**Hand-over after the visit to the switchgear builder**

They build ring main cubicles for 12 kV town networks and need an indoor three-pole SF6 load break switch, about 1,500 a year. It must connect, isolate and earth the outgoing cables, and must never be able to connect and earth them at once.

**Ratings:** 630 A, 50 Hz; 20 kA for 3 s, 50 kA peak; 42 kV for one minute, 75 kV impulse; at least 120 mm in air from live terminals to each other and to earthed metal. Losses at most 120 W at full current. IEC 62271-102 and -103 apply. Indoors, -25 to 40 °C.

**Operation:** by hand, with their 400 mm lever (20 mm round end with a cross pin), at most 250 N. Contact speed must not depend on the operator. 1,000 operations. The position must show at the front. The cable door lifts 20 mm to come off, and must only do so when the cables are earthed.

**Gas:** sealed for life, with a pressure check on site. An internal fault must vent to the rear.

**Fit:**
- at most 400 mm wide, 1,050 mm deep, 550 mm high and 70 kg
- busbars above, running sideways, one behind another at 210 mm; 40 x 10 ends, M12
- cable lugs, M12, from below at the same pitch
- side rails, with two M8 bolts 310 mm apart at the rear
- front wall with four M6 holes on 278 x 205 mm
- cubicle earth at the rear left: a 30 mm wide bar end, two M10 bolts 30 mm apart

**Cost:** they compare us with imports, so factory cost should stay under €950.

**Our means:** machining, sheet metal, welding, presses, resin casting, plastics moulding and assembly in house; foundries, forges, platers, and spring, rubber and extrusion suppliers nearby.

---

**Connect, isolate, earth**

The busbars stand one behind another at 210 mm, so the poles run front to back and the operator stands at one end of the row. Three poles side by side would need 420 mm between the outer centres alone, and I have 400 mm in all.

A separate earthing switch is the obvious way to earth the cables. With 108 mm blades, though, a second rotor sweeps another 216 mm. One switch already needs almost 500 mm of height, and the limit is 550 mm. It would also need an interlock between the two.

I use one rotor with three places instead. Each pole has three fixed contacts 120° apart: busbar, cable and earth. A V-shaped blade pair, also with 120° between its arms, bridges busbar to cable, or cable to earth, and 60° between those places it touches nothing. Two arms cannot reach three contacts, so the switch cannot be closed and earthed together. At open there are two gaps in series, about 48 mm at the upper contact and 24 mm at the lower.

**630 A on two faces**

Each pole has two copper blades, 32 x 4.76 mm, about 280 mm² together after their edges are shaped: 630 / 280 = 2.3 A/mm². The fixed contacts are 40 x 6.35 mm copper. At the blades' screw holes and in the neck of the lower contact the section falls to about 200 mm², or 3.2 A/mm². I accept that over a few millimetres.

At 20 kA for 3 s the full blade section warms by roughly 90 K. The necks would warm by about 210 K if no heat left them; how much does leave in 3 s has still to be worked out. The earth bar, 30 x 6.35 mm, is thin along its whole length: it would warm by some 230 K, to about 250 °C, and melt its tin. It must be made thicker before release.

The blades straddle the contact, so fault current in the pair pulls them together. Shoulder screws set each spring's length, and each spring presses with about 125 N. The contacts lie further out than the springs and get somewhat less, so drag is at most 6 contacts x 2 faces x 125 N x 0.15 x 0.093 m = 21 N m.

On opening, the blades leave the upper contact first, and its horn last. The arc therefore burns the horn and not the pad, and a magnet behind the horn drives it through the gas. The horns are plain copper. Tungsten-copper tips would last longer but cost more, so I hold them back until breaking tests ask for them.

**Keeping the gas in**

A welded steel tank needs six separate bushings, each with its own seal. Two cast epoxy shells make housing and bushings in one, with a single long joint, which serves the cost aim. Pressure gelation round the inserts suits 1,500 a year. It asks for draft, for threads only in metal inserts, and for grooves on the terminals that the resin can grip.

Walls are about 11 mm. With roughly a square metre of wall, each further millimetre adds about 2 kg, so I stiffen with ribs and curves.

I fill to 0.45 bar gauge at 20 °C, which is still about 0.2 bar at -25 °C. On the joint that makes 0.045 N/mm² x 164,000 mm² = 7.4 kN, or 460 N for each of 16 M8 bolts. The 5 mm flange cord sits in a 3.9 mm groove, a 22 % squeeze. The shaft has two O-rings at 20 %.

A rear disc of resin, 70 mm across and 2 mm thick, is the part meant to break. At 0.45 bar it carries 0.75 x 0.045 x 35² / 2² = 10 MPa. Pumping the housing down before filling is harder on it, at about 23 MPa, so that step needs its own test.

**A spring that waits**

The operator only charges a spring, and the spring throws the contacts. Closing and earthing never happen together, so both operating shafts share one spring between their cranks. A second set would add another 244 mm strut and damper for nothing. Sharing it serves the cost aim.

The spring has 6.5 mm wire, 37 mm outside diameter and 21 working coils, about 30 N/mm. It goes from 1.2 kN at rest to 2.25 kN at dead centre and stores 59 J. Hand torque peaks near 70 N m, which is 175 N on the lever.

A crank turns 130°. For the first 85° its driver pin runs idle in a slot of the trigger. Dead centre comes at about 66°, so the rotor stays still until the spring is some 19° past it. A pawl locks each resting trigger until its own crank's cam lifts it; otherwise the rotor could swing through open into the wrong place.

The trigger turns 45° and the rotor must turn 60°. A plain crank with a fixed pin would step up by 1.33 on average and leave about 35 N m to start opening. I put a roller in a slotted main crank. It runs outward towards both ends, so that in the contacts the rotor turns only about 0.9° per degree of trigger. That gives about 52 N m to start opening and 68 N m at the end of closing, against 21 N m of drag.

A bought oil damper inside the spring takes most of the surplus and keeps the spring captive. Polyurethane buffers take the rest.

The levers from trigger to main crank are laser-cut wear steel, most of them with reamed pivots, and the triggers, beam and link run on lined bushes for the 1,000 operations. They lie in thin layers between two frame plates 87 mm apart, which keeps the depth down. An Oldham coupling joins the drive to the gas-tight shaft, so misalignment does not load the seal. The forked lever on the main shaft and the third guide post carry nothing.

**What the operator can and cannot do**

A crank on the main shaft slides two shutters 24 mm up or down. When closed, the upper one covers 13 mm of the 22 mm earthing keyhole, and a 20 mm lever cannot enter. When earthed, the lower one does the same at the switch keyhole. A disc on the same shaft shows the position.

The cable door's tongue lifts a sprung rod. Its flag strikes the rim of the earthing socket, and only finds a gate there when earthed. With the door off, the flag stays in the gate and locks the earth on.

**Putting it together**

1. Cast the shells and rotor; bolt in the contacts; fit blades and springs to the rotor.
2. Glue the sieve that takes up moisture and arc products into the lower shell. Lay in the rotor and push in the seal shaft, whose key fits one way only.
3. Lay in the flange cord and close the shells.
4. Fit the mounting plate and valve; evacuate, fill and leak-test.
5. Build the drive on the bench and bolt it on at open. It comes off again without opening the gas room.

**Check against the brief**

- **Size:** met. 396 mm wide over the ledge that rests on the rails; 938 mm deep from face plate to earth bar, 497 mm high, against 400, 1,050 and 550.
- **Mass:** estimated at 61 kg against 70; to be weighed.
- **Air distances:** met on the switch itself, against 120 mm. 178 mm between terminals, about 150 mm from the nearest terminal to the earthed mounting plate. The front wall, if it runs straight past the plate's front, is about 125 mm from the terminals and only 121 mm from a 40 mm busbar end. Play in the bolt hole and a slight skew of the bar can together use up that last millimetre, so I must ask the builder for the wall's line, and for a cut-out at the busbars if it runs that close.
- **Lever force:** 175 N from the spring, and friction has 75 N in hand; to be measured.
- **Contact speed, and never closed and earthed together:** met by the layout. The throw time is to be measured.
- **Losses:** I expect 85 µΩ a pole, so 3 x 630² x 85 µΩ = 101 W against 120; to be tested, with the necks watched.
- **20 kA, 50 kA peak, 42 and 75 kV, load breaking, making onto a fault:** to be type-tested to IEC 62271-102 and -103, with the thicker earth bar. The plain copper horns are the other doubtful point.
- **1,000 operations, -25 to 40 °C:** to be tested.
- **Sealed for life, pressure check:** the valve is there; tightness is to be tested.
- **Rear venting:** the thin disc faces the rear; its breaking pressure, about 5 bar, is to be tested.
- **Door, position sign, busbar, lug, wall and earth connections:** met. The rod rises the door's 20 mm, only when earthed; the disc shows in the face plate; M12 terminals stand at 210 mm above and below; the wall holes are on 278 x 205 mm; the earth bar's end is 30 mm wide with two M10 holes 30 mm apart.
- **Rails:** the two rear bolts fit at 310 mm, but the rest is to be tested on the customer's rails. A ledge 334 mm wide would bear on only 7 mm outside the side bosses, and rails that spread by a few millimetres could drop 60 kg on the fitter. I make it 396 mm wide, close to the 400 mm limit, so it bears on up to 38 mm a side. On the left the earth bar leaves 6 mm of height under it, so the rail's flange must be thinner than that; a thicker one finds only 9 mm of ledge beyond the earth studs. The customer has yet to give us the rail's section.
- **Cost:** not costed; the parts list must be priced against the €950 before release. The shared spring, the cast-in bushings, plain copper horns and laser-cut levers serve it.

design.py (build123d, millimetres) builds the pieces and their assembly, and ends with product, the parts list, where each made piece names the folder of its shop programs. Its other words: bodies: what moves as one, the first standing still; joins: how the copies of a body hold; joints: a tree, each at 0 in the pose drawn; stops: copies that meet at the end of a range; loops: pins that close a linkage; followers: pushed along until they touch; springs: their two ends; order: each copy with the way it comes from, and how far; show: about six seconds of the product at work; stands: false if it is held, hung or bolted down; mounted: what a wall, door or bench holds; along: threaded on before the wire is fixed; part_of: the larger machine; yearly: how many are made in a year; spec: the ratings, loads, sizes and flows of such a product; fills: oil, gas, sand, potting or vacuum in a vessel, not drawn. Part 1 of 3:

FILE: design.py
"""Three-position SF6 load break switch, 12 kV, 630 A, with a single-spring drive; drawn open."""
import math
from functools import cache

from build123d import *

# Heights count from the rotor's axis, y from the middle pole; angles run anticlockwise, seen from the front.
AXIS_Z, POLE_PITCH = 242, 210
POLES = (-POLE_PITCH, 0, POLE_PITCH)
THIN, SHEET, PLATE, FRONT_T, HEAVY, LEVER_T = 1.52, 1.9, 3.42, 4.76, 6.35, 9.53
CLEAR = {4: 4.1, 5: 5.5, 6: 6.4, 8: 9, 10: 11, 12: 13}
PITCH = {5: 0.8, 6: 1, 8: 1.25, 12: 1.75, 16: 1.5}
TAPPED = {5: (11, 14), 8: (15, 20), 12: (23.5, 27), 16: (14, 18)}  # depth of thread and of drill
PLAY = 0.06
UP = (Align.CENTER, Align.CENTER, Align.MIN)
DOWN = (Align.CENTER, Align.CENTER, Align.MAX)


def polar(radius, angle):
    return Vector(radius, 0).rotate(Axis.Z, angle)


# Housing; rows are height, half width, half length and corner radius
JOINT_Z, WALL, DRAFT = 47, 11, 1
TUB_X, TUB_Y, TUB_CORNER, BELLY_Z = 133, 307, 84, -18
LEDGE_X, NOSE_Y, LEDGE_T, LEDGE_HOLE = 198, 348, 19, (155, 337)
FLANGE_X, FLANGE_Y, FLANGE_CORNER, FLANGE_T, LOBE_R = 157, 346, 104, 20, 13
SIDE_BOLTS = [(x, 105 * (k - 2.5)) for x in (150, -150) for k in range(6)]
END_BOLTS = [(x, y) for x in (77, -77) for y in (331, -331)]
HOOD = [(66, 133, 311, 76), (122, 112, 302, 66), (158, 81, 290, 52)]
COVE, SPOT_R = [(66, 143, 320, 85), (71, 136, 314, 78), (82, 128, 308, 73)], 13
HOOD_ROOM = [(JOINT_Z + FLANGE_T, 122, 296, 65), (116, 103, 290, 56), (155, 64, 274, 38)]
CROWN = [(163, 66, 284, 30), (175, 42, 266, 26), (182, 10, 238, 8)]
SKIRTS = [((124, 132, 327, 86), (133, 100, 294, 60)), ((156, 108, 316, 74), (165, 60, 276, 28))]  # rim, root
BARRIER_Z, BARRIERS = 140, [(0, 85), (-17, 66), (17, 66)]  # offset and radius
BUSHING = [(0, 160), (40, 160), (40, 188, 3), (30, 190, 3), (29, 204, 3), (44, 204, 1.4), (44, 207, 1.4), (28, 211, 3), (27, 223, 3),
           (53, 223, 1.4), (53, 226, 1.4), (23, 234, 3), (22, 253, 8), (0, 253)]
SHROUD_R, SHROUD_Z, SHROUD_WALL = 68, -215, 8
RIB_W, RIB_Z, BOSS_R, BOSS_X = 31, -122, 19, 160
FIN_T, FIN_Z, FRONT_FINS, REAR_FINS, NOSE_X, NOSE_T, TAIL_FIN_X = 5, -95, (-312, -299), (294, 307, 320), 142, 25, 130
TAIL_X, TAIL_Y, FOOT_T, FOOT_Z, FOOT_SLOT = 117, 375, 9, -88, (352, 13, 20)
BURST_Y, BURST_Z, BURST_D, BURST_T = 286, -72, 70, 2  # breaks at about 5 bar
GROOVE_X, GROOVE_Y, GROOVE_CORNER, GROOVE_W, GROOVE_H, CORD = 133, 318, 76, 6.6, 3.9, 5
SIEVE_D, SIEVE_H, SIEVE_AT = 40, 22, (0, -POLE_PITCH / 2, -136)
ROOM_X, ROOM_Y, ROOM_CORNER = TUB_X - WALL, TUB_Y - WALL, 65
INSERT_D, INSERT_L = 14, 22
DOWEL_D, DOWEL_L, DOWELS = 8, 28, [(147, -105), (-147, 105)]  # line up the shells

# Current path
TOP_Z, UPPER_Z, LOWER_Z, EARTH_Z, TERMINAL_D, LOWER_L, EARTH_L = 255, 150, -142, 7, 31.75, 65, 42
PROUD = 1  # of the terminals' inner faces over the resin
CONTACT_W, CONTACT_BEND, COPPER_R, THROW = 40, 20, 8, 60
BLADE_Y, TONGUE_ROOT = CONTACT_BEND + COPPER_R + HEAVY / 2, COPPER_R + HEAVY
TONGUE_EDGE, EDGE_FROM, EDGE_PILOT = 2, 18, 1.5  # the rounded edge and its run-out before the bend
# A contact's head: out from the rotor's axis, across, corner radius. The pad carries the current; the horn makes first and breaks last.
PAD = [(92, 13, 4), (78, 13, 8), (78, -13, 8)]
HORN = (92, 26.5, 5)
MAGNET_D, MAGNET_T, MAGNET_AT = 20, 20, (121, 10)  # 30 mT at the horn
BLADE_T, BLADE_W, BLADE_R, BLADE_GAP, BLADE_LIFT, BLADE_EDGE, BLADE_PIN_R = 4.76, 32, 108, 5, 2.2, 2, 60.3
BLADE_CORNER, BLADE_SLIT = 8, (30, 5)
BLADE_BEVEL = (2, 5.5)  # deep and wide
ARMS = (0, -2 * THROW)
ROTOR_D, ROTOR_BOSS, ROTOR_WEB, ROTOR_Y, HUB_AF, HUB_L, KEY_AF, KEY_FLAT = 50, (70, 36), 112, ROOM_Y - 0.25, 28.575, 30, 17, 7
BLOCK_W, BLOCK_T, BLOCK_Z, BLOCK_BORE = 44, 12, -24, 25
BAR_W, BAR_END, BAR_HOLES = 30, 410, (15, 45)  # bar end 30, clear of the housing

# Blade screws, ISO 7379
SHOULDER_SCREW_D = 8  # shoulder diameter, h8
SHOULDER_SCREW_L = 40  # shoulder length, +0.25 / 0
SHOULDER_SCREW_M = 6  # thread, major diameter
SHOULDER_SCREW_PITCH = 1  # thread pitch
SHOULDER_SCREW_B = 11  # thread length below the shoulder, neck included
SHOULDER_SCREW_NECK = 4.58  # neck diameter between thread and shoulder
SHOULDER_SCREW_NECKW = 2.6  # neck length, without thread
SHOULDER_SCREW_RELIEF = 2  # grinding relief under the head, where the shoulder doesn't guide
SHOULDER_SCREW_HEAD = 13  # head diameter
SHOULDER_SCREW_K = 5.5  # head height
SHOULDER_SCREW_HEX = 4  # hexagon socket, across flats
SHOULDER_SCREW_SOCKET = 3.3  # socket depth

# Springs: wire, outside diameter, working coils, free and fitted length
CONTACT_SPRING = (2, 12.6, 6, 30.5, SHOULDER_SCREW_L - 2 * BLADE_T - BLADE_GAP)  # 125 N on a contact
VALVE_SPRING = (0.6, 7.5, 8, 24, 16.6)
DOOR_SPRING = (1.4, 17.5, 9, 66, 36)

# Fill valve, M16 x 1.5
VALVE_AT, VALVE_BORE, VALVE_ROOM, BALL_D, BALL_Z = (111, -29), 5, (9, 14), 8, 1.08
RING_T, RING_SEAT, WAVE, PORT_BOSS = 1.5, (22.5, 1), (24.7, 29.6, 0.4, 1.5), (28, 52)
RING_PROUD = RING_T - RING_SEAT[1]
VALVE_AF, CAP_L, VALVE_COLLAR, VALVE_NECK, VALVE_TAIL, VALVE_KEY = 28.575, 22, 10, (24, PLATE + WAVE[3] - RING_PROUD), 11.5, 8

# Drive frame; each y is that of a rear face, but DECK_Y is the front plate's front
STUD_L, PILLAR_L, POST_L, RECESS = 30, 87, 45, 5
BLACK_Y = -NOSE_Y
REAR_Y = BLACK_Y - PLATE - STUD_L
FRONT_Y = REAR_Y - PLATE - PILLAR_L
DECK_Y = FRONT_Y - FRONT_T
FACE_Y = DECK_Y - POST_L - RECESS
BLACK_BOLTS = [(131, EARTH_Z), (-131, EARTH_Z)]
STUDS = [(35, -74), (37, 37), (-70, -74), (-112, 35)]
SLEEVE_SCREW = (-20.5, 0)  # earths the seal sleeve and its shaft
PILLARS = [(10, 110), (-45, 157), (-155, -172)]
POSTS = [(-30, 177), (-145, 80), (-38, -194)]
GUIDES = [(-60, 56), (-60, -34), (-25, -120)]  # two guide the yoke; the third carries nothing here
BOND = (-20, -145)  # earthing bolt for the cubicle's door
SINK_D = 11.2  # ISO 10642 M5
BEARING_SCREWS, BEARING_SEAT, BEARING_FLANGE = [polar(22.5, 135), polar(22.5, 225)], 28, 4
STUD_AF, POST_AF, GUIDE_AF, PIN_AF, ANCHOR_AF, TOMMY_HOLE = 22.225, 9.525, 14.287, 19.05, 11.112, (72, 5)

# Spring drive: the earthing side is the switch side turned half round about MIDDLE
MIDDLE, SHAFT_Z, SHAFT_D, SEAT_D, BUSH_D, BUSH_L, SHORT_BUSH, BUSH_T = Vector(-100, 0), 142, 20, 25, 23, 11.5, 7, 1.5
SIDES = (0, 180)
SHAFTS = [MIDDLE + polar(SHAFT_Z, side - 90) for side in SIDES]
CRANK_R, CRANK_A, CRANK_TURN, DRIVER_R, DRIVER_A, DRIVER_D, CRANK_PIN_D = 50, 147, 130, 32, 290, 16, 12
TRIGGER_R, TRIGGER_TURN, TRIGGER_W, STOP_R = 94, 45, 32, (58, 88)  # stops at rest and thrown
STOP_D, BUFFER_D, BUFFER_T = 16, 40, 12.7
FLOOR_R, TOOTH_R, CAM_R, CAM_BORE, HOOK_A, HOOK_PLAY = 39, 44, 45.5, 22, -13, 1  # the last two in degrees
PAWL_R, PAWL_T, PAWL_D, OVERTRAVEL, ANCHOR_D, PAWL_ANCHORS = 50, 12.7, 24, 3, 6.35, (Vector(43, -31), Vector(55, 0))
TRIGGER_A = 90 + TRIGGER_TURN / 2
LOST_TURN = CRANK_TURN - TRIGGER_TURN
# The rocker's roller runs outward in the main crank, so the rotor slows and gains torque in the contacts: 0.9 to 1 at both ends.
MAIN_PIN, ROCKER_AT, ROLLER_D, ROLLER_RUN = polar(28, 279.7), Vector(-7, 85), 15.875, 21
FORK_PIN, PIN_D, LINK_W, LINK_BOW, LINK_BUSH = Vector(40, -8), 10, 22, 22, (12, 6)
CRANK_PINS = [at + polar(CRANK_R, CRANK_A + side) for at, side in zip(SHAFTS, SIDES)]
BEAM_PINS = [at + polar(TRIGGER_R, TRIGGER_A + side) for at, side in zip(SHAFTS, SIDES)]
STOPS = [at + Vector(radius, way * (TRIGGER_W + BUFFER_D) / 2).rotate(Axis.Z, TRIGGER_A - turn + side)
         for radius, way, turn in zip(STOP_R, (1, -1), (0, TRIGGER_TURN)) for at, side in zip(SHAFTS, SIDES)]
PAWL_AT = Vector(PAWL_R, -(TRIGGER_W + PAWL_D) / 2 - OVERTRAVEL).rotate(Axis.Z, TRIGGER_A - TRIGGER_TURN)
PAWL_PINS = [at + PAWL_AT.rotate(Axis.Z, side) for at, side in zip(SHAFTS, SIDES)]
BEAM, STRUT, PULL, BEAM_EYE = BEAM_PINS[1] - BEAM_PINS[0], CRANK_PINS[1] - CRANK_PINS[0], PAWL_ANCHORS[1] - PAWL_ANCHORS[0], 61
LINK_AT = BEAM_PINS[0] + BEAM.normalized() * BEAM_EYE
LINK = MAIN_PIN - LINK_AT
SPRING_Y, FORK_Y, CHEEK_GAP, FORK_PITCH, LINK_GAP = FRONT_Y + 52, FRONT_Y + 64.5, 26, 12, 0.5
STAND_OFF = 2 * BUSH_T + LINK_GAP
TRIGGER_Y = FRONT_Y + STAND_OFF + LEVER_T
BEAM_Y = PAWL_Y = TRIGGER_Y + LINK_GAP + HEAVY
LINK_Y = BEAM_Y + LINK_GAP + LEVER_T
CHEEK_Y = (SPRING_Y - CHEEK_GAP / 2, SPRING_Y + CHEEK_GAP / 2 + HEAVY)
EYE_L, NECK_L, SEAT_T, DAMPER, DAMPER_ROD = 28, 35, 3, (22, 95), (10, 70)
MAIN_SPRING = (6.5, 37, 21, 250, STRUT.length - EYE_L - 2 * SEAT_T)  # ends ground; 70 N m at the lever
PAWL_SPRING = (1, 7, 16, 19.5, PULL.length - ANCHOR_D)  # pulls; lengths without its hooks
SOCKET_D, SOCKET_L, SOCKET_Y, CROSS_D, CROSS_AT = 30, 38, DECK_Y - 2, 8, 9
RIM_D, RIM_ROOM, GATE_W, GATE_A = 44.45, (38, 7), 17, CRANK_TURN - 90  # earthed, the gate in the rim faces the door flag
NOTCH_W, NOTCH_L, NOTCH_H, NOTCHES = 8, 36, 10, (0, -24, -48, -72)  # lost motion: the crank flies ahead of the lever
COUPLING_D, COUPLING_L, COUPLING_Y, TANG_W, TANG_L = 28.575, 26, BLACK_Y - PLATE - 1, 12, 11
COLLAR_ROOM, KEY_L, KEY_PLAY, SEAT_FLAT, STEM_FLAT = (29.5, 4.3), 24, 0.1, 10.5, 4.5

# Position disc and interlocks
DISC_D, DISC_T, DISC_Y, DISC_HUB, SHUTTER_R, STEM_D, SMALL_PIN, DISC_CROSS = 64, 3, FACE_Y + 3.6, (18, 20), 28, 12, 4, 14
SHUTTER_T, SHUTTER_Y, GUIDE_D, DOWEL_SEAT = 3, FACE_Y + RECESS + 3.6, 8, DOWEL_D - 0.03
YOKE_Y = SHUTTER_Y + SHEET
YOKE_SLOT = 2 * SHUTTER_R * math.sin(math.radians(THROW)) + 3
RIVETS = [(-78, z) for z in (43, 63, -43, -63)]
ROD_W, ROD_X, ROD_Y, ROD_Z, ROD_TRAVEL, ROD_WASHER = 9.525, -156, -508, (-147, 118), (-1, 20), (14, 20, 1)
BRACKET_W, BRACKET_Z, BRACKET_L, BRACKET_R, BRACKET_SCREWS = 24, (-75, 58), 43, 2, (-30, 25)
ROD_PINS = (BRACKET_Z[0] - ROD_TRAVEL[1] - SMALL_PIN / 2, BRACKET_Z[0] + SHEET + DOOR_SPRING[4] + ROD_WASHER[2] + SMALL_PIN / 2,
            BRACKET_Z[1] - ROD_TRAVEL[0] + SMALL_PIN / 2)
HOOK_SCREWS, FLAG_SCREWS, FLAG_TOP = (-121, -136), (96, 111), SHAFT_Z - RIM_D / 2

# Turned pieces from z = 0 up: diameter, length, and the chamfer if it is not 0.5
JOURNAL = SHAFT_D - PLAY
RELIEF = {8: (6, 2.5), 12: (9.2, 4.15), 16: (13.6, 3.15)}
CLIP = {8: (6, 12, 0.7), 10: (8, 16, 1), 12: (9, 18.5, 1.1)}  # DIN 6799, by shaft: groove, outside, thickness
RING_GROOVE, LEAD_IN = (16, 3.4), (1, 3)  # O-ring 16 x 2.5
TERMINAL_STUD, TERMINAL_GROOVE = 25, (27, 12)


def terminal_steps(length):
    """The groove anchors a terminal in the resin and seals it against the gas."""
    land = (length - TERMINAL_GROOVE[1]) / 2
    return [(TERMINAL_D, land), TERMINAL_GROOVE, (TERMINAL_D, land, 1)]


def pin_steps(d, *shank):
    return [(d + 5, 2.5), *shank, (CLIP[d][0], CLIP[d][2] + 0.1), (d - PLAY, 2)]


def length_of(steps):
    return sum(step[1] for step in steps)


UPPER_TERMINAL, LOWER_TERMINAL = terminal_steps(TOP_Z - UPPER_Z), terminal_steps(LOWER_L)
EARTH_TERMINAL = [(12, TERMINAL_STUD - RELIEF[12][1], 1.2), RELIEF[12], *terminal_steps(EARTH_L)]
SEAL_SLEEVE = [(50.8, 12), (45, 6), (50.8, NOSE_Y - ROOM_Y - 42), (45, 6), (50.8, 18)]
VALVE_PORT = [(33.2, 8, 2.4), (24, 6), (33.2, 26, 2.4)]
VALVE_BODY = [(16, VALVE_TAIL - RELIEF[16][1], 1), RELIEF[16], VALVE_NECK, (34, VALVE_COLLAR - VALVE_NECK[1], 1), RELIEF[16], (16, 9, 1)]
SEAL_SHAFT = [(JOURNAL, KEY_L + 19, 3), RING_GROOVE, (JOURNAL, 10), RING_GROOVE, (JOURNAL, 12), (28.575, 4), (JOURNAL, BLACK_Y - COUPLING_Y + TANG_L - 0.5)]
MAIN_Y, SHAFT_Y, SHOULDER_Y = COUPLING_Y - COUPLING_L + TANG_L - 0.5, REAR_Y + 7, REAR_Y - PLATE - BUSH_T - 0.3
MAIN_SHAFT = [(JOURNAL, MAIN_Y - SHOULDER_Y), (SEAT_D, SHOULDER_Y - FORK_Y + PLATE), (28.575, FORK_Y - PLATE - BEAM_Y), (SEAT_D, BEAM_Y - FRONT_Y - BUSH_T - 0.5),
              (JOURNAL, BUSH_T + FRONT_T + 20.5), (STEM_D - PLAY, 24)]
TRIGGER_SHOULDER = TRIGGER_Y - LEVER_T - BUSH_T + BUSH_L + 0.3
OPERATING_SHAFT = [(JOURNAL, SHAFT_Y - SHOULDER_Y, 1), (SEAT_D, SHOULDER_Y - SPRING_Y - CHEEK_GAP / 2), (28.575, CHEEK_GAP), (SEAT_D, CHEEK_Y[0] - BEAM_Y),
                   (CAM_BORE + 0.06, BEAM_Y - TRIGGER_SHOULDER, 0.3), (JOURNAL, TRIGGER_SHOULDER - SOCKET_Y + 2 * CROSS_AT, 1)]
LEVER_SOCKET = [(SOCKET_D, 2 * CROSS_AT), (RIM_D, SOCKET_L - 2 * CROSS_AT)]
COUPLING, ROLLER = [(COUPLING_D, COUPLING_L)], [(ROLLER_D, HEAVY + LINK_GAP, 0.3)]
MAIN_BEARING = [(BEARING_SEAT - PLAY, FRONT_T), (56.5, BEARING_FLANGE), (34, 12, 1)]
DRIVER_PIN = [(DRIVER_D - PLAY, HEAVY + 4), (19.05, CHEEK_GAP), (DRIVER_D - PLAY, CHEEK_Y[0] - BEAM_Y), (CRANK_PIN_D - PLAY, BEAM_Y - TRIGGER_Y + LEVER_T + 1)]
LINK_GRIP, CRANK_GRIP, FORK_GRIP = LEVER_T + HEAVY + LINK_GAP + 0.3, 2 * HEAVY + CHEEK_GAP + 0.3, FORK_PITCH + PLATE + 0.3
ROLLER_GRIP = LINK_GRIP + LINK_GAP + LEVER_T
LINK_PIN, ROLLER_PIN = (pin_steps(PIN_D, (PIN_D + 0.03, LEVER_T, 0), (PIN_D - PLAY, grip - LEVER_T)) for grip in (LINK_GRIP, ROLLER_GRIP))
CRANK_PIN = pin_steps(CRANK_PIN_D, (CRANK_PIN_D - PLAY, CRANK_GRIP))
FORK_AXLE = pin_steps(PIN_D, (PIN_D - PLAY, FORK_GRIP))
TAIL_L = 15
M8_TAIL = [(8, TAIL_L - RELIEF[8][1], 0.9), RELIEF[8]]
M12_TAIL = [(12, 14, 1.2), RELIEF[12], (12, 3)]
STOP_PIN = [*M12_TAIL, (STOP_D - PLAY, TRIGGER_Y - FRONT_Y + 0.2, 0.2), (22.2, 6, 1.6)]
PAWL_PIN = [*M12_TAIL, (22.2, PAWL_Y - PAWL_T - FRONT_Y, 1.6), *pin_steps(CRANK_PIN_D, (CRANK_PIN_D - PLAY, PAWL_T + 0.3))[1:]]
HOOK_SEAT = [(ANCHOR_D, 4), (3.5, 2.5), (ANCHOR_D, 2)]
SPRING_POST = [*M8_TAIL, (13, PAWL_Y - FRONT_Y, 1), *HOOK_SEAT]
SPRING_ANCHOR = [(5 - PLAY, 11), *HOOK_SEAT]
HOLLOW_PILLAR = [(15.875, PILLAR_L)]
PILLAR = [*M8_TAIL, *HOLLOW_PILLAR]
MOUNT_STUD = [*M8_TAIL, (26, 7, 2), (16, STUD_L - 7)]
FACE_POST = [(11.2, POST_L, 1)]
GUIDE_POST = [(16.6, 16, 1.3), (11, DECK_Y - YOKE_Y - 16.1), (GUIDE_D - PLAY, SHEET + 0.3), (CLIP[8][0], 0.8), (GUIDE_D - PLAY, 1.5)]
VALVE_CAP = [(33.2, CAP_L, 2.4)]
ROTOR_HUB = [(33.2, 12), (26, 6), (33.2, HUB_L - 18)]
SPRING_EYE = [(25.4, EYE_L), (20.5, NECK_L, 1)]

# Plate outlines (x, z, corner radius) and plain holes (x, z, diameter)
BLACK_EDGE = [(-156, -119, 4), (156, -119, 4), (156, 127, 4), (-156, 127, 4)]
BLACK_HOLES = [(x, z, 7) for x in (139, -139) for z in (105, -100)]
REAR_EDGE = [(-171, -238, 14), (-4, -238, 10), (-4, -207, 6), (46, -207, 14), (46, 168, 14), (-118, 168, 20), (-171, 95, 20)]
REAR_HOLES = [(35, 155, 7), (34, 89, 7), (34, -102, 7), (32, -197, 5), (28, -163, 4)]
FRONT_EDGE = [(-171, -205, 8), (-145, -AXIS_Z, 8), (-19, -AXIS_Z, 3), (-19, -195, 4), (9, -195, 4), (9, -AXIS_Z, 3), (66, -AXIS_Z, 3), (66, -181, 4),
              (95, -181, 12), (95, -111, 14), (47, -111, 12), (47, 186, 13), (-171, 186, 6),
              (-171, 102, 6), (-183, 90, 10), (-183, 59, 10), (-171, 47, 6)]
FRONT_HOLES = [(70, -143, 34), (-102, 85, 34), (-160, 177, 6), (-160, 163, 5), (-120, 175, 6), (-19, 170, 5), (10, 170, 7), (34, 165, 11), (33, 126, 5), (33, 113, 12),
               (31, 43, 12), (-2, 64, 6), (36, -30, 6), (36, -99, 7), (33, -197, 5), (18, -224, 5)]
FACE_EDGE = [(-159, 189, 4), (-159, 64, 3), (-120, 64, 2), (-120, -172, 5), (-91, -172, 2), (-88, -182, 2), (-88, -205, 2), (-15, -205, 2), (-15, -141, 1), (-56, -141, 1),
             (-56, -162, 1), (-77, -162, 1), (-77, -64, 1), (-59, -64, 1), (-59, -102, 1), (-30, -102, 1), (-30, -52, 1), (27, -52, 1), (27, -77, 2), (35, -77, 2), (35, -60, 2),
             (50, -60, 2), (50, 189, 5), (-91, 189, 1), (-91, 183, 1), (-101, 183, 1), (-101, 189, 1)]
FACE_WINDOW = [(-73, 78, 1), (-58, 78, 1), (-58, 98, 1), (-13, 98, 1), (-13, 78, 1), (19, 78, 1), (19, 123, 2), (6, 123, 2), (6, 161, 1), (-13, 161, 1), (-13, 139, 1),
               (-58, 139, 1), (-58, 161, 1), (-73, 161, 1)]
FACE_HOLES = [(0, 0, 56), (-42, 0, 18), (-120, 136, 4), (-120, 105, 5), (-120, 81, 4), (-114, -2, 4), (-92, -9, 4), (-101, -58, 6), (-101, -83, 5), (-35, -73, 4),
              (-42, 145, 4), (-36, 93, 4), (-46, -96, 4), (-39, -147, 4), (-21, -194, 3)]
FACE_SLOTS = [(-99, 19, 19, 27, 9), (-104, -37, 8, 22, 1), (-118, 160, 3, 8, 1), (-153, 178, 3, 10, 1), *[(40, z, 3, 10, 1) for z in (160, 75, -10)]]  # x, z, wide, high, radius
KEYHOLES = [*SHAFTS, MIDDLE + Vector(0, 87)]
FACE_HOLES += [(*place, CLEAR[5]) for place in POSTS] + [(place.X, place.Y, 22) for place in KEYHOLES]
FACE_SLOTS += [(place.X, place.Y, 10, 43, 1) for place in KEYHOLES]
FORM_AT, FORM_SIZE = (-55, -10), (320, 500)
DENTS = [(-35, 119.5, 52, 66, 4), (-30, -121, 66, 68, 4), (-30, 190, 15, 41, 7), (-160, 65, 45, 46, 6), (-20, -208, 51, 43, 6)]
YOKE_EDGE = [(-84, -69, 4), (-48, -69, 4), (-48, -42, 6), (40, -42, 10), (40, 42, 10), (-48, 42, 6), (-48, 91, 4), (-70, 91, 4), (-70, 69, 2), (-84, 69, 4)]
UPPER_SHUTTER = [(-86, 37, 3), (-70, 37, 3), (-70, 160, 3), (-86, 160, 3), (-86, 120, 2), (-114, 120, 3), (-114, 98, 4), (-86, 98, 4)]
LOWER_SHUTTER = [(-86, -37, 3), (-86, -98, 4), (-114, -98, 4), (-114, -120, 3), (-86, -120, 2), (-86, -168, 3), (-62, -168, 3), (-55, -138, 12), (-67, -70, 12), (-70, -37, 3)]
HOOK_EDGE = [(-7, -150, 2), (7, -150, 2), (7, -124, 2), (13, -124, 2), (13, -99, 2), (-7, -99, 2),
             (-7, -106, 2), (4, -106, 1), (4, -111, 1), (-7, -111, 2)]
FLAG_EDGE = [(-162, 89, 2), (-136, 89, 4), (-128, 82, 4), (-94, 82, 4), (-94, FLAG_TOP, 2), (-106, FLAG_TOP, 2), (-106, 98, 2), (-120, 98, 6), (-140, 118, 6), (-162, 118, 2)]
ROCKER_EDGE = [(-17, 90), (-40, 41, 15), (-73, 30, 25), (-73, -39, 36), (5, -39), (5, -18), (-51, -18, 18), (-51, 22, 18), (-24, 22, 6), (3, 80)]


def heading(way):
    return math.degrees(math.atan2(way.Y, way.X))


def outline(corners):
    """A polygon; a third number rounds its corner."""
    with BuildSketch() as sketch:
        with BuildLine():
            Polyline([corner[:2] for corner in corners], close=True)
        make_face()
        for x, y, radius in (corner for corner in corners if len(corner) > 2):
            fillet(sketch.vertices().sort_by_distance((x, y, 0))[0], radius)
    return sketch.sketch


def belt(*lobes):
    """The outline round circles (centre, radius), listed anticlockwise."""
    lobes = [(Vector(centre), radius) for centre, radius in lobes]
    turns = [heading(b - a) - math.degrees(math.acos((r - s) / (b - a).length)) for (a, r), (b, s) in zip(lobes, lobes[1:] + lobes[:1])]
    with BuildSketch() as sketch:
        with BuildLine():
            for k, (centre, radius) in enumerate(lobes):
                arc = CenterArc(centre, radius, turns[k - 1], (turns[k] - turns[k - 1]) % 360)
                Line(lobes[k - 1][0] + polar(lobes[k - 1][1], turns[k - 1]), arc @ 0)
        make_face()
    return sketch.sketch


def sector(radius, start, end):
    with BuildSketch() as sketch:
        with BuildLine():
            arc = CenterArc((0, 0), radius, start, end - start)
            Polyline(arc @ 1, (0, 0), arc @ 0)
        make_face()
    return sketch.sketch


def grooves_of(steps):
    return [k for k in range(1, len(steps) - 1) if steps[k][0] < min(steps[k - 1][0], steps[k + 1][0])]


def contour(steps):
    """Corners (radius, z) of a turned piece; ends and shoulders are chamfered, flanks of grooves are not."""
    points, z, grooves = [], 0, grooves_of(steps)
    for k, (d, length, *given) in enumerate(steps):
        edge = given[0] if given else 0.5
        low, high = (edge * (j not in grooves and (not 0 <= j < len(steps) or steps[j][0] < d)) for j in (k - 1, k + 1))
        points += dict.fromkeys([(d / 2 - low, z), (d / 2, z + low), (d / 2, z + length - high), (d / 2 - high, z + length)])
        z += length
    return points


def turned(steps, across_flats=None):
    revolve(Plane.XZ * outline([(0, 0), *contour(steps), (0, length_of(steps))]), Axis.Z)
    if across_flats:
        extrude(hexagon(across_flats), length_of(steps), mode=Mode.INTERSECT)


def hexagon(across_flats):
    with BuildSketch() as sketch:
        RegularPolygon(across_flats / 2, 6, major_radius=False)
    return sketch.sketch


def rounds(holes):
    for x, y, d in holes:
        with Locations((x, y)):
            Circle(d / 2, mode=Mode.SUBTRACT)


def sized(places, d):
    return [(Vector(at).X, Vector(at).Y, d) for at in places]


def drilled(z, d, depth, point=True):
    """A hole along the axis, into the end that lies at z."""
    with Locations(Location((0, 0, z), (180 if z else 0, 0, 0))):
        Cylinder(d / 2, depth, align=UP, mode=Mode.SUBTRACT)
        if point:
            with Locations((0, 0, depth)):
                Cone(d / 2, 0, 0.3 * d, align=UP, mode=Mode.SUBTRACT)


def tap_drill(d):
    return round(d - PITCH[d] + 0.01, 1)


def tapped(z, d):
    drilled(z, tap_drill(d), TAPPED[d][1], point=d < 16)
    drilled(z, d, TAPPED[d][0], point=False)


def flatted(shape, flat):
    """An outline with a flat at that distance below its centre."""
    return shape.split(Plane.XZ.offset(flat), Keep.BOTTOM)


def keyed(section, z, length):
    """Cuts a shaft down to a section."""
    with BuildSketch(Plane.XY.offset(z)) as waste:
        Circle(SEAT_D)
        add(section, mode=Mode.SUBTRACT)
    extrude(waste.sketch, length, mode=Mode.SUBTRACT)


def cross_hole(z, d):
    with Locations((0, 0, z)):
        Cylinder(d / 2, 60, rotation=(0, 90, 0), mode=Mode.SUBTRACT)


def level(z, x, y, corner):
    with BuildSketch(Plane.XY.offset(z)) as sketch:
        RectangleRounded(2 * x, 2 * y, corner)
    return sketch.sketch


def at(x, y, z, turn=(0, 0, 0)):
    return Location((x, y, z + AXIS_Z), turn)


def front(place, y, angle=0):
    """On the drive, with the piece's z toward the operator."""
    return at(Vector(place).X, y, Vector(place).Y, (90, 0, angle))


def back(place, y):
    return at(Vector(place).X, y, Vector(place).Y, (-90, 0, 0))


HOME, CENTRE, OVER = at(0, 0, 0), (0, 0), (0, 180, 0)
UPPER_SEATS = [at(0, y, UPPER_Z, OVER) for y in POLES]
LOWER_SEATS = [at(0, y, LOWER_Z) for y in POLES]
EARTH_SEATS = [at(-ROOM_X, y, EARTH_Z, (0, 90, 0)) for y in POLES]
BAR_SEATS = [seat * Location((0, 0, -EARTH_L), OVER) for seat in EARTH_SEATS]
FLIP, STUD_DOWN = Rot(*OVER), Location((0, 0, TERMINAL_STUD), OVER)
INSERT_SEATS = [front(place, BLACK_Y) for place in STUDS + BLACK_BOLTS] + [at(x, y, JOINT_Z) for x, y in END_BOLTS]
SLEEVE_SEAT, PORT_SEAT, HUB_SEAT = front(CENTRE, -ROOM_Y), front(VALVE_AT, BLACK_Y + length_of(VALVE_PORT)), front(CENTRE, -ROTOR_Y) * FLIP


def plug(steps, across_flats=None):
    """A turned piece without its holes."""
    with BuildPart() as part:
        turned(steps, across_flats)
    return part.part


def tub(x, y, corner, top, draft):
    with BuildPart() as part:
        plan = level(BELLY_Z, x, y, corner)
        revolve(plan.split(Plane.YZ).faces(), Axis((0, 0, BELLY_Z), (0, 1, 0)), 180)
        extrude(plan, top - BELLY_Z, taper=-draft)
    return part.part


@cache
def make_lower_shell():
    under = JOINT_Z - LEDGE_T
    with BuildPart() as shell:
        add(tub(TUB_X, TUB_Y, TUB_CORNER, under, 0))
        with Locations(*[(0, y, SHROUD_Z) for y in POLES]):
            Cone(SHROUD_R, SHROUD_R + 2, 130, align=UP)
        fillet(shell.edges().filter_by(GeomType.BSPLINE), 8)
        with BuildPart() as ledge:
            with BuildSketch(Plane.XY.offset(under)):
                RectangleRounded(2 * LEDGE_X, 2 * NOSE_Y, 3)
                RectangleRounded(2 * TAIL_X, TAIL_Y, 3, align=(Align.CENTER, Align.MIN))
            extrude(amount=LEDGE_T)
            fillet(ledge.edges().group_by(Axis.Z)[-1], 1.5)
        with BuildPart() as ribs:
            with BuildSketch(Plane.YZ.offset(TUB_X + 1)):
                with Locations(*[(y, RIB_Z) for y in POLES]):
                    Rectangle(RIB_W, EARTH_Z - RIB_Z, align=(Align.CENTER, Align.MIN))
            extrude(amount=SHROUD_R - TUB_X - 5, taper=-DRAFT)
            fillet(ribs.edges(), 2)
        for side, radius in ((1, BOSS_R), (-1, BOSS_R + 5)):  # those on the left hold the earth terminals
            with BuildPart() as bosses:
                with BuildSketch(Plane.YZ):
                    with Locations(*[(y, EARTH_Z) for y in POLES]):
                        Circle(radius)
                        Rectangle(2 * radius, under + 4 - EARTH_Z, align=(Align.CENTER, Align.MIN))
                extrude(amount=side * BOSS_X)
                fillet(bosses.faces().filter_by(Axis.X).edges(), 2)
        # Finned nose, which carries the drive
        for y, thick, inset in [(-NOSE_Y, NOSE_T, 0), (-NOSE_Y, 90, 14), *[(y - FIN_T / 2, FIN_T, 0) for y in FRONT_FINS]]:
            x, z = NOSE_X - inset, FIN_Z - 10 + inset
            extrude(Plane.XZ.offset(-y) * outline([(-x, under), (-x, z, 70 - inset), (x, z, 70 - inset), (x, under)]), thick, dir=(0, 1, 0))
        with Locations(HOME.inverse() * back(VALVE_AT, BLACK_Y)):
            Cylinder(*PORT_BOSS, align=UP)  # a full wall round the valve port
        # Finned and slotted rear feet
        with BuildPart() as feet:
            with BuildSketch(Plane.YZ.offset(TAIL_X - FOOT_T)):
                add(outline([(260, under), (260, -50), (REAR_FINS[0], FOOT_Z), (TAIL_Y - 3, FOOT_Z, 3), (TAIL_Y - 3, under)]))
                with Locations((FOOT_SLOT[0], FOOT_Z)):
                    SlotOverall(2 * FOOT_SLOT[2], FOOT_SLOT[1], rotation=90, mode=Mode.SUBTRACT)
            extrude(amount=FOOT_T)
            with BuildSketch(Plane.XY.offset(FIN_Z)):
                with Locations(*[(TAIL_FIN_X, y) for y in REAR_FINS]):
                    RectangleRounded(26, FIN_T, 2, align=(Align.MAX, Align.CENTER))
            extrude(amount=under - FIN_Z)
            mirror(about=Plane.YZ)
        with Locations((0, TUB_Y - 5, under)):
            Box(2 * (TAIL_X - FOOT_T), NOSE_Y - TUB_Y + 5, 8, align=(Align.CENTER, Align.MIN, Align.MAX))
        pad, foot = BLOCK_W / 2 + WALL, BLOCK_Z - 8  # backs the bearing block
        extrude(Plane.XZ.offset(-ROOM_Y) * outline([(-pad, under), (-pad, foot, 8), (pad, foot, 8), (pad, under)]), BLOCK_T + WALL, dir=(0, 1, 0))
        # Inside
        flat = Pos(0, BURST_Y, BLOCK_Z - 4) * Box(BURST_D + 14, WALL, 100, align=(Align.CENTER, Align.MIN, Align.MAX), mode=Mode.PRIVATE)
        add(tub(ROOM_X, ROOM_Y, ROOM_CORNER, JOINT_Z, DRAFT) - flat, mode=Mode.SUBTRACT)
        floor, bore, end = BELLY_Z - TUB_X - 4, SHROUD_R - SHROUD_WALL, LOWER_Z - LOWER_L + 2
        hollow = revolve(Plane.XZ * outline([(0, SHROUD_Z), (bore, SHROUD_Z), (bore - 2, floor, 6), (30, floor, 6), (27, end, 4), (0, end)]), Axis.Z, mode=Mode.PRIVATE)
        with Locations(*[(0, y, 0) for y in POLES]):
            add(hollow, mode=Mode.SUBTRACT)
            with Locations((0, 8, LOWER_Z - PROUD)):
                Box(CONTACT_W + 0.6, 58, 12, align=UP, mode=Mode.SUBTRACT)  # keys the lower contact
            with Locations((-ROOM_X, 0, EARTH_Z - CONTACT_W / 2 - 0.3)):
                Box(8, 30, 42, align=DOWN)  # keys the earth contact
            with Locations((-ROOM_X, 8, EARTH_Z)):
                Box(2 * PROUD, 58, CONTACT_W + 0.6, mode=Mode.SUBTRACT)
        with Locations(SIEVE_AT):
            Cone(SIEVE_D / 2 + 6, SIEVE_D / 2 + 5, 20)
            Cylinder(SIEVE_D / 2 + 0.2, 12, align=UP, mode=Mode.SUBTRACT)
        with Locations((0, ROOM_Y, BLOCK_Z)):
            Box(BLOCK_W + 0.3, 2 * BLOCK_T + 0.2, 90, align=UP, mode=Mode.SUBTRACT)
        with Locations(Location((0, BURST_Y + BURST_T, BURST_Z), (-90, 0, 0))):
            Cone(BURST_D / 2, BURST_D / 2 + 2, TUB_Y - BURST_Y, align=UP, mode=Mode.SUBTRACT)  # burst zone, venting rearward
        with BuildSketch(Plane.XY.offset(JOINT_Z)):
            for grow, mode in ((GROOVE_W, Mode.ADD), (-GROOVE_W, Mode.SUBTRACT)):
                RectangleRounded(2 * GROOVE_X + grow, 2 * GROOVE_Y + grow, GROOVE_CORNER + grow / 2, mode=mode)
        extrude(amount=-GROOVE_H, mode=Mode.SUBTRACT)
        with Locations(*[(x, y, under) for x, y in [*SIDE_BOLTS, LEDGE_HOLE, (-LEDGE_HOLE[0], LEDGE_HOLE[1])]]):
            Cylinder(CLEAR[8] / 2, LEDGE_T, align=UP, mode=Mode.SUBTRACT)
        with Locations(*[(x, y, JOINT_Z) for x, y in DOWELS]):
            Cylinder(DOWEL_D / 2 + 0.05, DOWEL_L + 1, mode=Mode.SUBTRACT)
        with Locations(HOME.inverse()):
            with Locations(*INSERT_SEATS):
                add(insert_body(), mode=Mode.SUBTRACT)
            with Locations(*[seat * FLIP for seat in LOWER_SEATS]):
                add(plug(LOWER_TERMINAL), mode=Mode.SUBTRACT)
            with Locations(*[seat * STUD_DOWN for seat in BAR_SEATS]):
                add(plug(EARTH_TERMINAL), mode=Mode.SUBTRACT)
            with Locations(SLEEVE_SEAT):
                add(plug(SEAL_SLEEVE), mode=Mode.SUBTRACT)
            with Locations(PORT_SEAT):
                add(plug(VALVE_PORT, VALVE_AF), mode=Mode.SUBTRACT)
                Cylinder(VALVE_BORE / 2, 55, align=DOWN, mode=Mode.SUBTRACT)
    return shell.part


@cache
def make_upper_shell():
    with BuildPart() as shell:
        with BuildSketch(Plane.XY.offset(JOINT_Z)):
            RectangleRounded(2 * FLANGE_X, 2 * FLANGE_Y, FLANGE_CORNER)
            with Locations(*[Location((x, y, 0), 180 * (x > 0)) for x, y in SIDE_BOLTS]):
                Circle(LOBE_R)
            fillet(edges().filter_by(GeomType.CIRCLE).filter_by(lambda edge: edge.radius < FLANGE_CORNER / 2).vertices(), 8)
        extrude(amount=FLANGE_T)
        fillet(shell.edges().group_by(Axis.Z)[-1], 2)
        loft([level(*row) for row in COVE])
        with Locations(*[(x, y, JOINT_Z + FLANGE_T) for x, y in SIDE_BOLTS]):
            Cylinder(SPOT_R, FLANGE_T, align=UP, mode=Mode.SUBTRACT)
        loft([level(*row) for row in HOOD])
        for (z, x, y, corner), root in SKIRTS:
            with BuildPart() as skirt:
                extrude(level(z, x, y, corner), 4)
                fillet(skirt.faces().filter_by(Axis.Z).edges(), 1.8)
                loft([level(z + 4, x - 2, y - 2, corner - 2), level(*root)], ruled=True)
        loft([level(*row) for row in CROWN])
        for shift, radius in BARRIERS:
            arch = revolve(outline([(0, -4), (radius, -2, 1.8), (radius, 2, 1.8), (0, 4)]), Axis.Y, mode=Mode.PRIVATE)
            with Locations(*[(0, side * POLE_PITCH / 2 + shift, BARRIER_Z) for side in (-1, 1)]):
                add(arch.split(Plane.XY.offset(HOOD[-1][0] - BARRIER_Z)))
        bushing = revolve(Plane.XZ * outline(BUSHING), Axis.Z, mode=Mode.PRIVATE)
        with Locations(*[(0, y, 0) for y in POLES]):
            add(bushing)
        # Inside
        loft([level(*row) for row in HOOD_ROOM], mode=Mode.SUBTRACT)
        extrude(level(JOINT_Z, ROOM_X + 1, ROOM_Y + 1, ROOM_CORNER + 1), FLANGE_T, taper=DRAFT, mode=Mode.SUBTRACT)
        with Locations(*[(0, y, UPPER_Z - 2) for y in POLES]):
            Cone(28, 31, 14, align=UP)
            Box(CONTACT_W + 0.6, 70, 4 + 2 * PROUD, mode=Mode.SUBTRACT)  # keys the upper contact
        with Locations(*[(x, y, JOINT_Z) for x, y in DOWELS]):
            Cylinder(DOWEL_D / 2 + 0.05, DOWEL_L + 1, mode=Mode.SUBTRACT)
        with Locations(*[HOME.inverse() * seat * FLIP for seat in UPPER_SEATS]):
            add(plug(UPPER_TERMINAL), mode=Mode.SUBTRACT)
        with Locations(*[(x, y, JOINT_Z) for x, y in SIDE_BOLTS + END_BOLTS]):
            Cylinder(CLEAR[8] / 2, FLANGE_T, align=UP, mode=Mode.SUBTRACT)
    return shell.part


def vee(width):
    """The outline of a blade."""
    with BuildSketch() as sketch:
        Circle(width / 2)
        for angle in ARMS:
            Rectangle(BLADE_R, width, rotation=angle, align=(Align.MIN, Align.CENTER))
        fillet(sketch.vertices().sort_by_distance((0, 0, 0))[-4:], BLADE_CORNER)
    return sketch.sketch


def make_rotor():
    with BuildPart() as rotor:
        Cylinder(ROTOR_D / 2, 2 * ROTOR_Y)
        with Locations((0, 0, -ROTOR_Y)):
            Cylinder(BLOCK_BORE / 2 - 0.15, BLOCK_T, align=DOWN)
        with Locations((0, 0, ROTOR_Y)):
            Cylinder(ROTOR_BOSS[0] / 2, ROTOR_BOSS[1], align=DOWN)
        with BuildPart() as collars:
            with Locations(*[(0, 0, -y - BLADE_Y) for y in POLES]):
                Cylinder(ROTOR_BOSS[0] / 2, ROTOR_BOSS[1])
                Cylinder(ROTOR_WEB / 2, BLADE_GAP)
            with Locations(*[(0, 0, side * POLE_PITCH / 2 - BLADE_Y + shift) for side in (-1, 1) for shift in (-25, 0, 25)]):
                Cylinder(40, 5)  # sheds between the poles
            fillet(collars.edges().filter_by(GeomType.CIRCLE).filter_by(lambda edge: edge.radius > ROTOR_BOSS[0] / 2 + 1), 1.5)
        # Each blade slides into its window along one arm.
        with BuildSketch(mode=Mode.PRIVATE) as window:
            Rectangle(2 * BLADE_R, BLADE_W + 0.3)
            add(vee(BLADE_W + 0.3))
            Polygon((0, 0), (-BLADE_R, 0), polar(BLADE_R, ARMS[1]), align=None)
        slot = extrude(window.sketch, BLADE_T + BLADE_LIFT, mode=Mode.PRIVATE)
        with Locations(*[(0, 0, z - y - BLADE_Y) for y in POLES for z in (BLADE_GAP / 2, -BLADE_GAP / 2 - BLADE_T - BLADE_LIFT)]):
            add(slot, mode=Mode.SUBTRACT)
        with Locations(front(CENTRE, 0).inverse() * HUB_SEAT):
            add(plug(ROTOR_HUB, HUB_AF), mode=Mode.SUBTRACT)
    return rotor.part


def plate(shape, thickness, holes=()):
    with BuildPart() as part:
        with BuildSketch():
            add(shape)
            rounds(holes)
        extrude(amount=thickness)
    return part.part


BLADE_PINS = [polar(BLADE_PIN_R, angle) for angle in ARMS]


def blade_plate():
    with BuildSketch() as sketch:
        add(vee(BLADE_W))
        crook = polar(BLADE_W / 2 / math.sin(math.radians(THROW)), -THROW)
        fillet(sketch.vertices().sort_by_distance(crook)[0], 1)
    return plate(sketch.sketch, BLADE_T, sized(BLADE_PINS, SHOULDER_SCREW_D + 0.4))


def blade_slits():
    """Each tip is two fingers, so that each face bears on two spots."""
    with BuildSketch() as sketch:
        with Locations(*[Location(polar(BLADE_R, angle), angle) for angle in ARMS]):
            SlotOverall(2 * BLADE_SLIT[0], BLADE_SLIT[1])
    return plate(sketch.sketch, BLADE_T)


def make_blade():
    with BuildPart() as blade:
        add(blade_plate())
        inner = blade.faces().sort_by(Axis.Z)[0]
        chamfer(inner.outer_wire().edges(), *BLADE_BEVEL[::-1], reference=inner)  # leads onto the greased contacts
        fillet(blade.faces().sort_by(Axis.Z)[-1].outer_wire().edges(), BLADE_EDGE)
        add(blade_slits(), mode=Mode.SUBTRACT)
    return blade.part


def contact_foot():
    half = CONTACT_W / 2
    return [(-half, CONTACT_BEND), (-half, -18, 10), (half, -18, 10), (half, CONTACT_BEND)]


def head(axis, angle, corners, hand=1):
    """Corners of a contact's head in the plane of its tongue."""
    places = [Vector(axis) + Vector(out, hand * across).rotate(Axis.Z, angle) for out, across, _ in corners]
    return [(place.X, place.Y, corner[2]) for place, corner in zip(places, corners)]


def tongue(corners, shoulder, hand=1):
    """The neck joins the head close to the bend on the horn's side, and at the shoulder on the other."""
    half = hand * CONTACT_W / 2
    return [(half, TONGUE_ROOT), (half, EDGE_FROM + 2.5, 2), *corners, (-half, shoulder, 9), (-half, TONGUE_ROOT)][::hand]


UPPER_HEAD = ((0, UPPER_Z), 180 + THROW)
MAGNET_HOLES = head(*UPPER_HEAD, [(*MAGNET_AT, MAGNET_D + 0.2)], -1)
UPPER_TONGUE = tongue(head(*UPPER_HEAD, [(143, HORN[1], 16), HORN, *PAD], -1), 42, -1)
LOWER_TONGUE = tongue(head((0, -LOWER_Z), -THROW, [(122, -10, 20), (110, HORN[1], 6), HORN, *PAD]), 30)
EARTH_TONGUE = tongue(head((EARTH_Z, ROOM_X), -90, [(101.5, HORN[1], 4), HORN, *PAD, (92, -13, 4)]), 30)


def elbow(plane, centre, radius, thickness, start, width):
    """A quarter bend of sheet."""
    with BuildSketch(plane) as sketch:
        with Locations(centre):
            Circle(radius + thickness)
            Circle(radius, mode=Mode.SUBTRACT)
            Rectangle(50, 50, rotation=start, align=Align.MIN, mode=Mode.INTERSECT)
    extrude(sketch.sketch, width / 2, both=True)


def contact(corners, holes=()):
    with BuildPart() as leaf:
        square = plate(outline(corners), HEAVY, holes)
        add(square)
        rims = [edge for face in leaf.faces().filter_by(Axis.Z) for edge in face.outer_wire().edges().sort_by(Axis.Y)[1:]]
        fillet(rims, TONGUE_EDGE)
        add(square.split(Plane.XZ.offset(-EDGE_FROM)))
        with BuildSketch(Plane.XZ, mode=Mode.PRIVATE) as waist:
            with Locations((0, HEAVY / 2)):
                Rectangle(EDGE_PILOT + TONGUE_EDGE, 2 * HEAVY, align=(Align.MIN, Align.CENTER))
            with Locations((EDGE_PILOT + HEAVY, HEAVY / 2)):
                RectangleRounded(2 * HEAVY + PLAY, HEAVY + PLAY, TONGUE_EDGE, mode=Mode.SUBTRACT)
        run_out = revolve(waist.sketch, Axis.Z, mode=Mode.PRIVATE)
        with Locations(*[(side * (CONTACT_W / 2 + EDGE_PILOT), EDGE_FROM) for side in (-1, 1)]):
            add(run_out, mode=Mode.SUBTRACT)
    with BuildPart() as part:
        add(plate(outline(contact_foot()), HEAVY, [(0, 0, CLEAR[12])]))
        elbow(Plane.YZ, (CONTACT_BEND, TONGUE_ROOT), COPPER_R, HEAVY, -90, CONTACT_W)
        add(Plane.XZ.offset(-BLADE_Y - HEAVY / 2) * leaf.part)
    return part.part


def make_upper_contact():
    return contact(UPPER_TONGUE, MAGNET_HOLES)


def make_lower_contact():
    return contact(LOWER_TONGUE)


def make_earth_contact():
    return contact(EARTH_TONGUE)


def spacer(steps, thread, ends, across_flats=None):
    with BuildPart() as part:
        turned(steps, across_flats)
        for end in ends:
            tapped(end * length_of(steps), thread)
    return part.part


def make_upper_terminal():
    return spacer(UPPER_TERMINAL, 12, [0, 1])  # ISO 261 M12, for a bar end


def make_lower_terminal():
    return spacer(LOWER_TERMINAL, 12, [0, 1])  # ISO 261 M12, for a lug


def make_earth_terminal():
    return spacer(EARTH_TERMINAL, 12, [1])


BAR_BEND = BLACK_Y - PLATE + COPPER_R
BAR_BOLT = ROOM_X + EARTH_L + HEAVY + BLACK_BOLTS[1][0]
BAR_ROUNDS = [(0, y, CLEAR[12]) for y in POLES] + [(0, BAR_END - y, CLEAR[10]) for y in BAR_HOLES]
BAR_TAB = BAR_BOLT + 15


def make_earth_bar():
    half = BAR_W / 2
    with BuildPart() as bar:
        add(plate(outline([(-half, BAR_BEND), (half, BAR_BEND), (half, BAR_END, 2), (-half, BAR_END, 2)]), HEAVY, BAR_ROUNDS))
        elbow(Plane.YZ, (BAR_BEND, COPPER_R + HEAVY), COPPER_R, HEAVY, 180, BAR_W)
        tab = outline([(-half, COPPER_R + HEAVY), (half, COPPER_R + HEAVY), (half, BAR_TAB, 2), (-half, BAR_TAB, 2)])
        add(Plane.XZ.offset(COPPER_R - BAR_BEND) * plate(tab, HEAVY, [(0, BAR_BOLT, CLEAR[8])]))  # bonds the drive
    return bar.part


def make_seal_sleeve():
    top = length_of(SEAL_SLEEVE)
    with BuildPart() as sleeve:
        turned(SEAL_SLEEVE)
        drilled(top, SHAFT_D, top)
        drilled(top, *COLLAR_ROOM, point=False)
        with Locations((0, 0, top - COLLAR_ROOM[1])):
            Cone(SHAFT_D / 2, SHAFT_D / 2 + LEAD_IN[0], LEAD_IN[1], align=DOWN, mode=Mode.SUBTRACT)  # leads the O-rings in
        with Locations(SLEEVE_SCREW):
            tapped(top, 5)
    return sleeve.part


SEAL_SHAFT_Y = BLACK_Y + length_of(SEAL_SHAFT[:-1])


def rotor_key(play):
    """A hexagon with one deeper flat: it fits one way only."""
    return flatted(hexagon(KEY_AF - play), KEY_FLAT - play / 2)


def tang(angle):
    with BuildSketch() as sketch:
        Rectangle(TANG_W - PLAY, SEAT_D, rotation=angle)
    return sketch.sketch


def make_seal_shaft():
    with BuildPart() as shaft:
        turned(SEAL_SHAFT)
        keyed(rotor_key(KEY_PLAY), 0, KEY_L)
        keyed(tang(0), length_of(SEAL_SHAFT), -TANG_L)
    return shaft.part


def make_coupling():  # Oldham: it floats on both tangs, so that the drive puts no side load on the gas seal
    with BuildPart() as coupling:
        turned(COUPLING)
        Box(TANG_W, 2 * COUPLING_D, TANG_L, align=UP, mode=Mode.SUBTRACT)
        with Locations((0, 0, COUPLING_L)):
            Box(2 * COUPLING_D, TANG_W, TANG_L, align=DOWN, mode=Mode.SUBTRACT)
    return coupling.part


def make_rotor_hub():
    with BuildPart() as hub:
        turned(ROTOR_HUB, HUB_AF)
        extrude(rotor_key(0), HUB_L, mode=Mode.SUBTRACT)
    return hub.part


def make_bearing_block():
    half = BLOCK_W / 2
    return plate(outline([(-half, BLOCK_Z, 3), (half, BLOCK_Z, 3), (half, JOINT_Z - 0.4, 3), (-half, JOINT_Z - 0.4, 3)]), BLOCK_T, [(0, 0, BLOCK_BORE)])


def make_valve_port():
    with BuildPart() as port:
        turned(VALVE_PORT, VALVE_AF)
        tapped(length_of(VALVE_PORT), 16)
        drilled(length_of(VALVE_PORT), *RING_SEAT, point=False)
        drilled(0, VALVE_BORE, length_of(VALVE_PORT))
    return port.part


def make_valve_body():
    with BuildPart() as body:
        turned(VALVE_BODY)
        drilled(0, VALVE_BORE, length_of(VALVE_BODY))
        drilled(0, *VALVE_ROOM)  # ball seat
        drilled(length_of(VALVE_BODY), VALVE_KEY, VALVE_KEY + 1)
        extrude(Plane.XY.offset(length_of(VALVE_BODY)) * hexagon(VALVE_KEY), -VALVE_KEY, mode=Mode.SUBTRACT)  # for a key
    return body.part


def make_valve_cap():
    with BuildPart() as cap:
        turned(VALVE_CAP, VALVE_AF)
        tapped(0, 16)
        drilled(0, *RING_SEAT, point=False)
    return cap.part


def make_mounting_plate():  # keeps the seal shaft in
    return plate(outline(BLACK_EDGE), PLATE, [*BLACK_HOLES, *sized(STUDS + BLACK_BOLTS, CLEAR[8]), (0, 0, SHAFT_D + 2), (*SLEEVE_SCREW, CLEAR[5]), (*VALVE_AT, VALVE_NECK[0] + 1)])


def make_rear_plate():
    return plate(outline(REAR_EDGE), PLATE, [*REAR_HOLES, *sized(PILLARS + STUDS, CLEAR[8]), *sized([*SHAFTS, CENTRE], BUSH_D)])


FRAME_PINS = [*STOPS, ROCKER_AT, *PAWL_PINS]
FRONT_TAPS = [*BEARING_SCREWS, *[(ROD_X, z) for z in BRACKET_SCREWS]]
SPRING_POSTS = [place + PAWL_ANCHORS[0].rotate(Axis.Z, side) for place, side in zip(SHAFTS, SIDES)]

def front_blank():
    return plate(outline(FRONT_EDGE), FRONT_T, [*FRONT_HOLES, *sized([*PILLARS, STUDS[0], BOND], CLEAR[8]), *sized(SPRING_POSTS, 8.2), *sized(FRAME_PINS, 12.2),
                                                *sized(POSTS + GUIDES, CLEAR[5]), *sized(FRONT_TAPS, 5), *sized(SHAFTS, BUSH_D), (0, 0, BEARING_SEAT)])


def make_front_plate():
    with BuildPart() as part:
        add(front_blank())
        with Locations(*POSTS, *GUIDES):
            Cone(SINK_D / 2, 0, SINK_D / 2, align=UP, mode=Mode.SUBTRACT)
    return part.part


def face_form(depth):
    """All that lies before the face plate's front (depth 0) or back (depth THIN)."""
    grow = 2 * depth * math.tan(math.radians(22.5))
    with BuildPart() as form:
        for x, z, wide, high, corner in DENTS:
            with BuildSketch(Plane.XY.offset(THIN - RECESS - depth)):
                with Locations((x, z)):
                    RectangleRounded(wide + grow, high + grow, corner + grow / 2)
            extrude(amount=RECESS, taper=-45)
        with Locations((*FORM_AT, THIN - depth)):
            Box(*FORM_SIZE, 20, align=UP)
        fillet([edge for wire in form.faces().filter_by(Axis.Z).group_by(Axis.Z)[1][0].inner_wires() for edge in wire.edges()], 2 + THIN - depth)
        fillet(form.edges().group_by(Axis.Z)[0], 2 + depth)
    return form.part


def make_face_plate():
    with BuildPart() as face:
        with BuildSketch():
            add(outline(FACE_EDGE))
            add(outline(FACE_WINDOW), mode=Mode.SUBTRACT)
            rounds(FACE_HOLES)
            for x, z, *slot in FACE_SLOTS:
                with Locations((x, z)):
                    RectangleRounded(*slot, mode=Mode.SUBTRACT)
        extrude(amount=2 * RECESS, both=True)
        add(face_form(THIN), mode=Mode.INTERSECT)
        add(face_form(0), mode=Mode.SUBTRACT)
    return face.part


def make_mount_stud():
    return spacer(MOUNT_STUD, 8, [1], STUD_AF)


def make_pillar():
    with BuildPart() as pillar:
        add(spacer(PILLAR, 8, [1]))
        cross_hole(*TOMMY_HOLE)  # for a bar that holds it while it is tightened
    return pillar.part


def make_hollow_pillar():  # one of the drive's four fixing bolts runs through it
    with BuildPart() as pillar:
        turned(HOLLOW_PILLAR)
        Hole(CLEAR[8] / 2)
    return pillar.part


def make_face_post():
    return spacer(FACE_POST, 5, [0, 1], POST_AF)


def make_guide_post():
    return spacer(GUIDE_POST, 5, [0], GUIDE_AF)


def make_stop_pin():  # carries a buffer or the rocker under its head
    return plug(STOP_PIN, PIN_AF)


def make_buffer():  # 92 Shore A
    return ring(STOP_D, BUFFER_D, BUFFER_T)


def make_pawl_pin():
    return plug(PAWL_PIN, PIN_AF)


def make_spring_post():
    return plug(SPRING_POST, ANCHOR_AF)


def make_spring_anchor():
    return plug(SPRING_ANCHOR)


def make_driver_pin():
    return plug(DRIVER_PIN)


def make_crank_pin():
    return plug(CRANK_PIN)
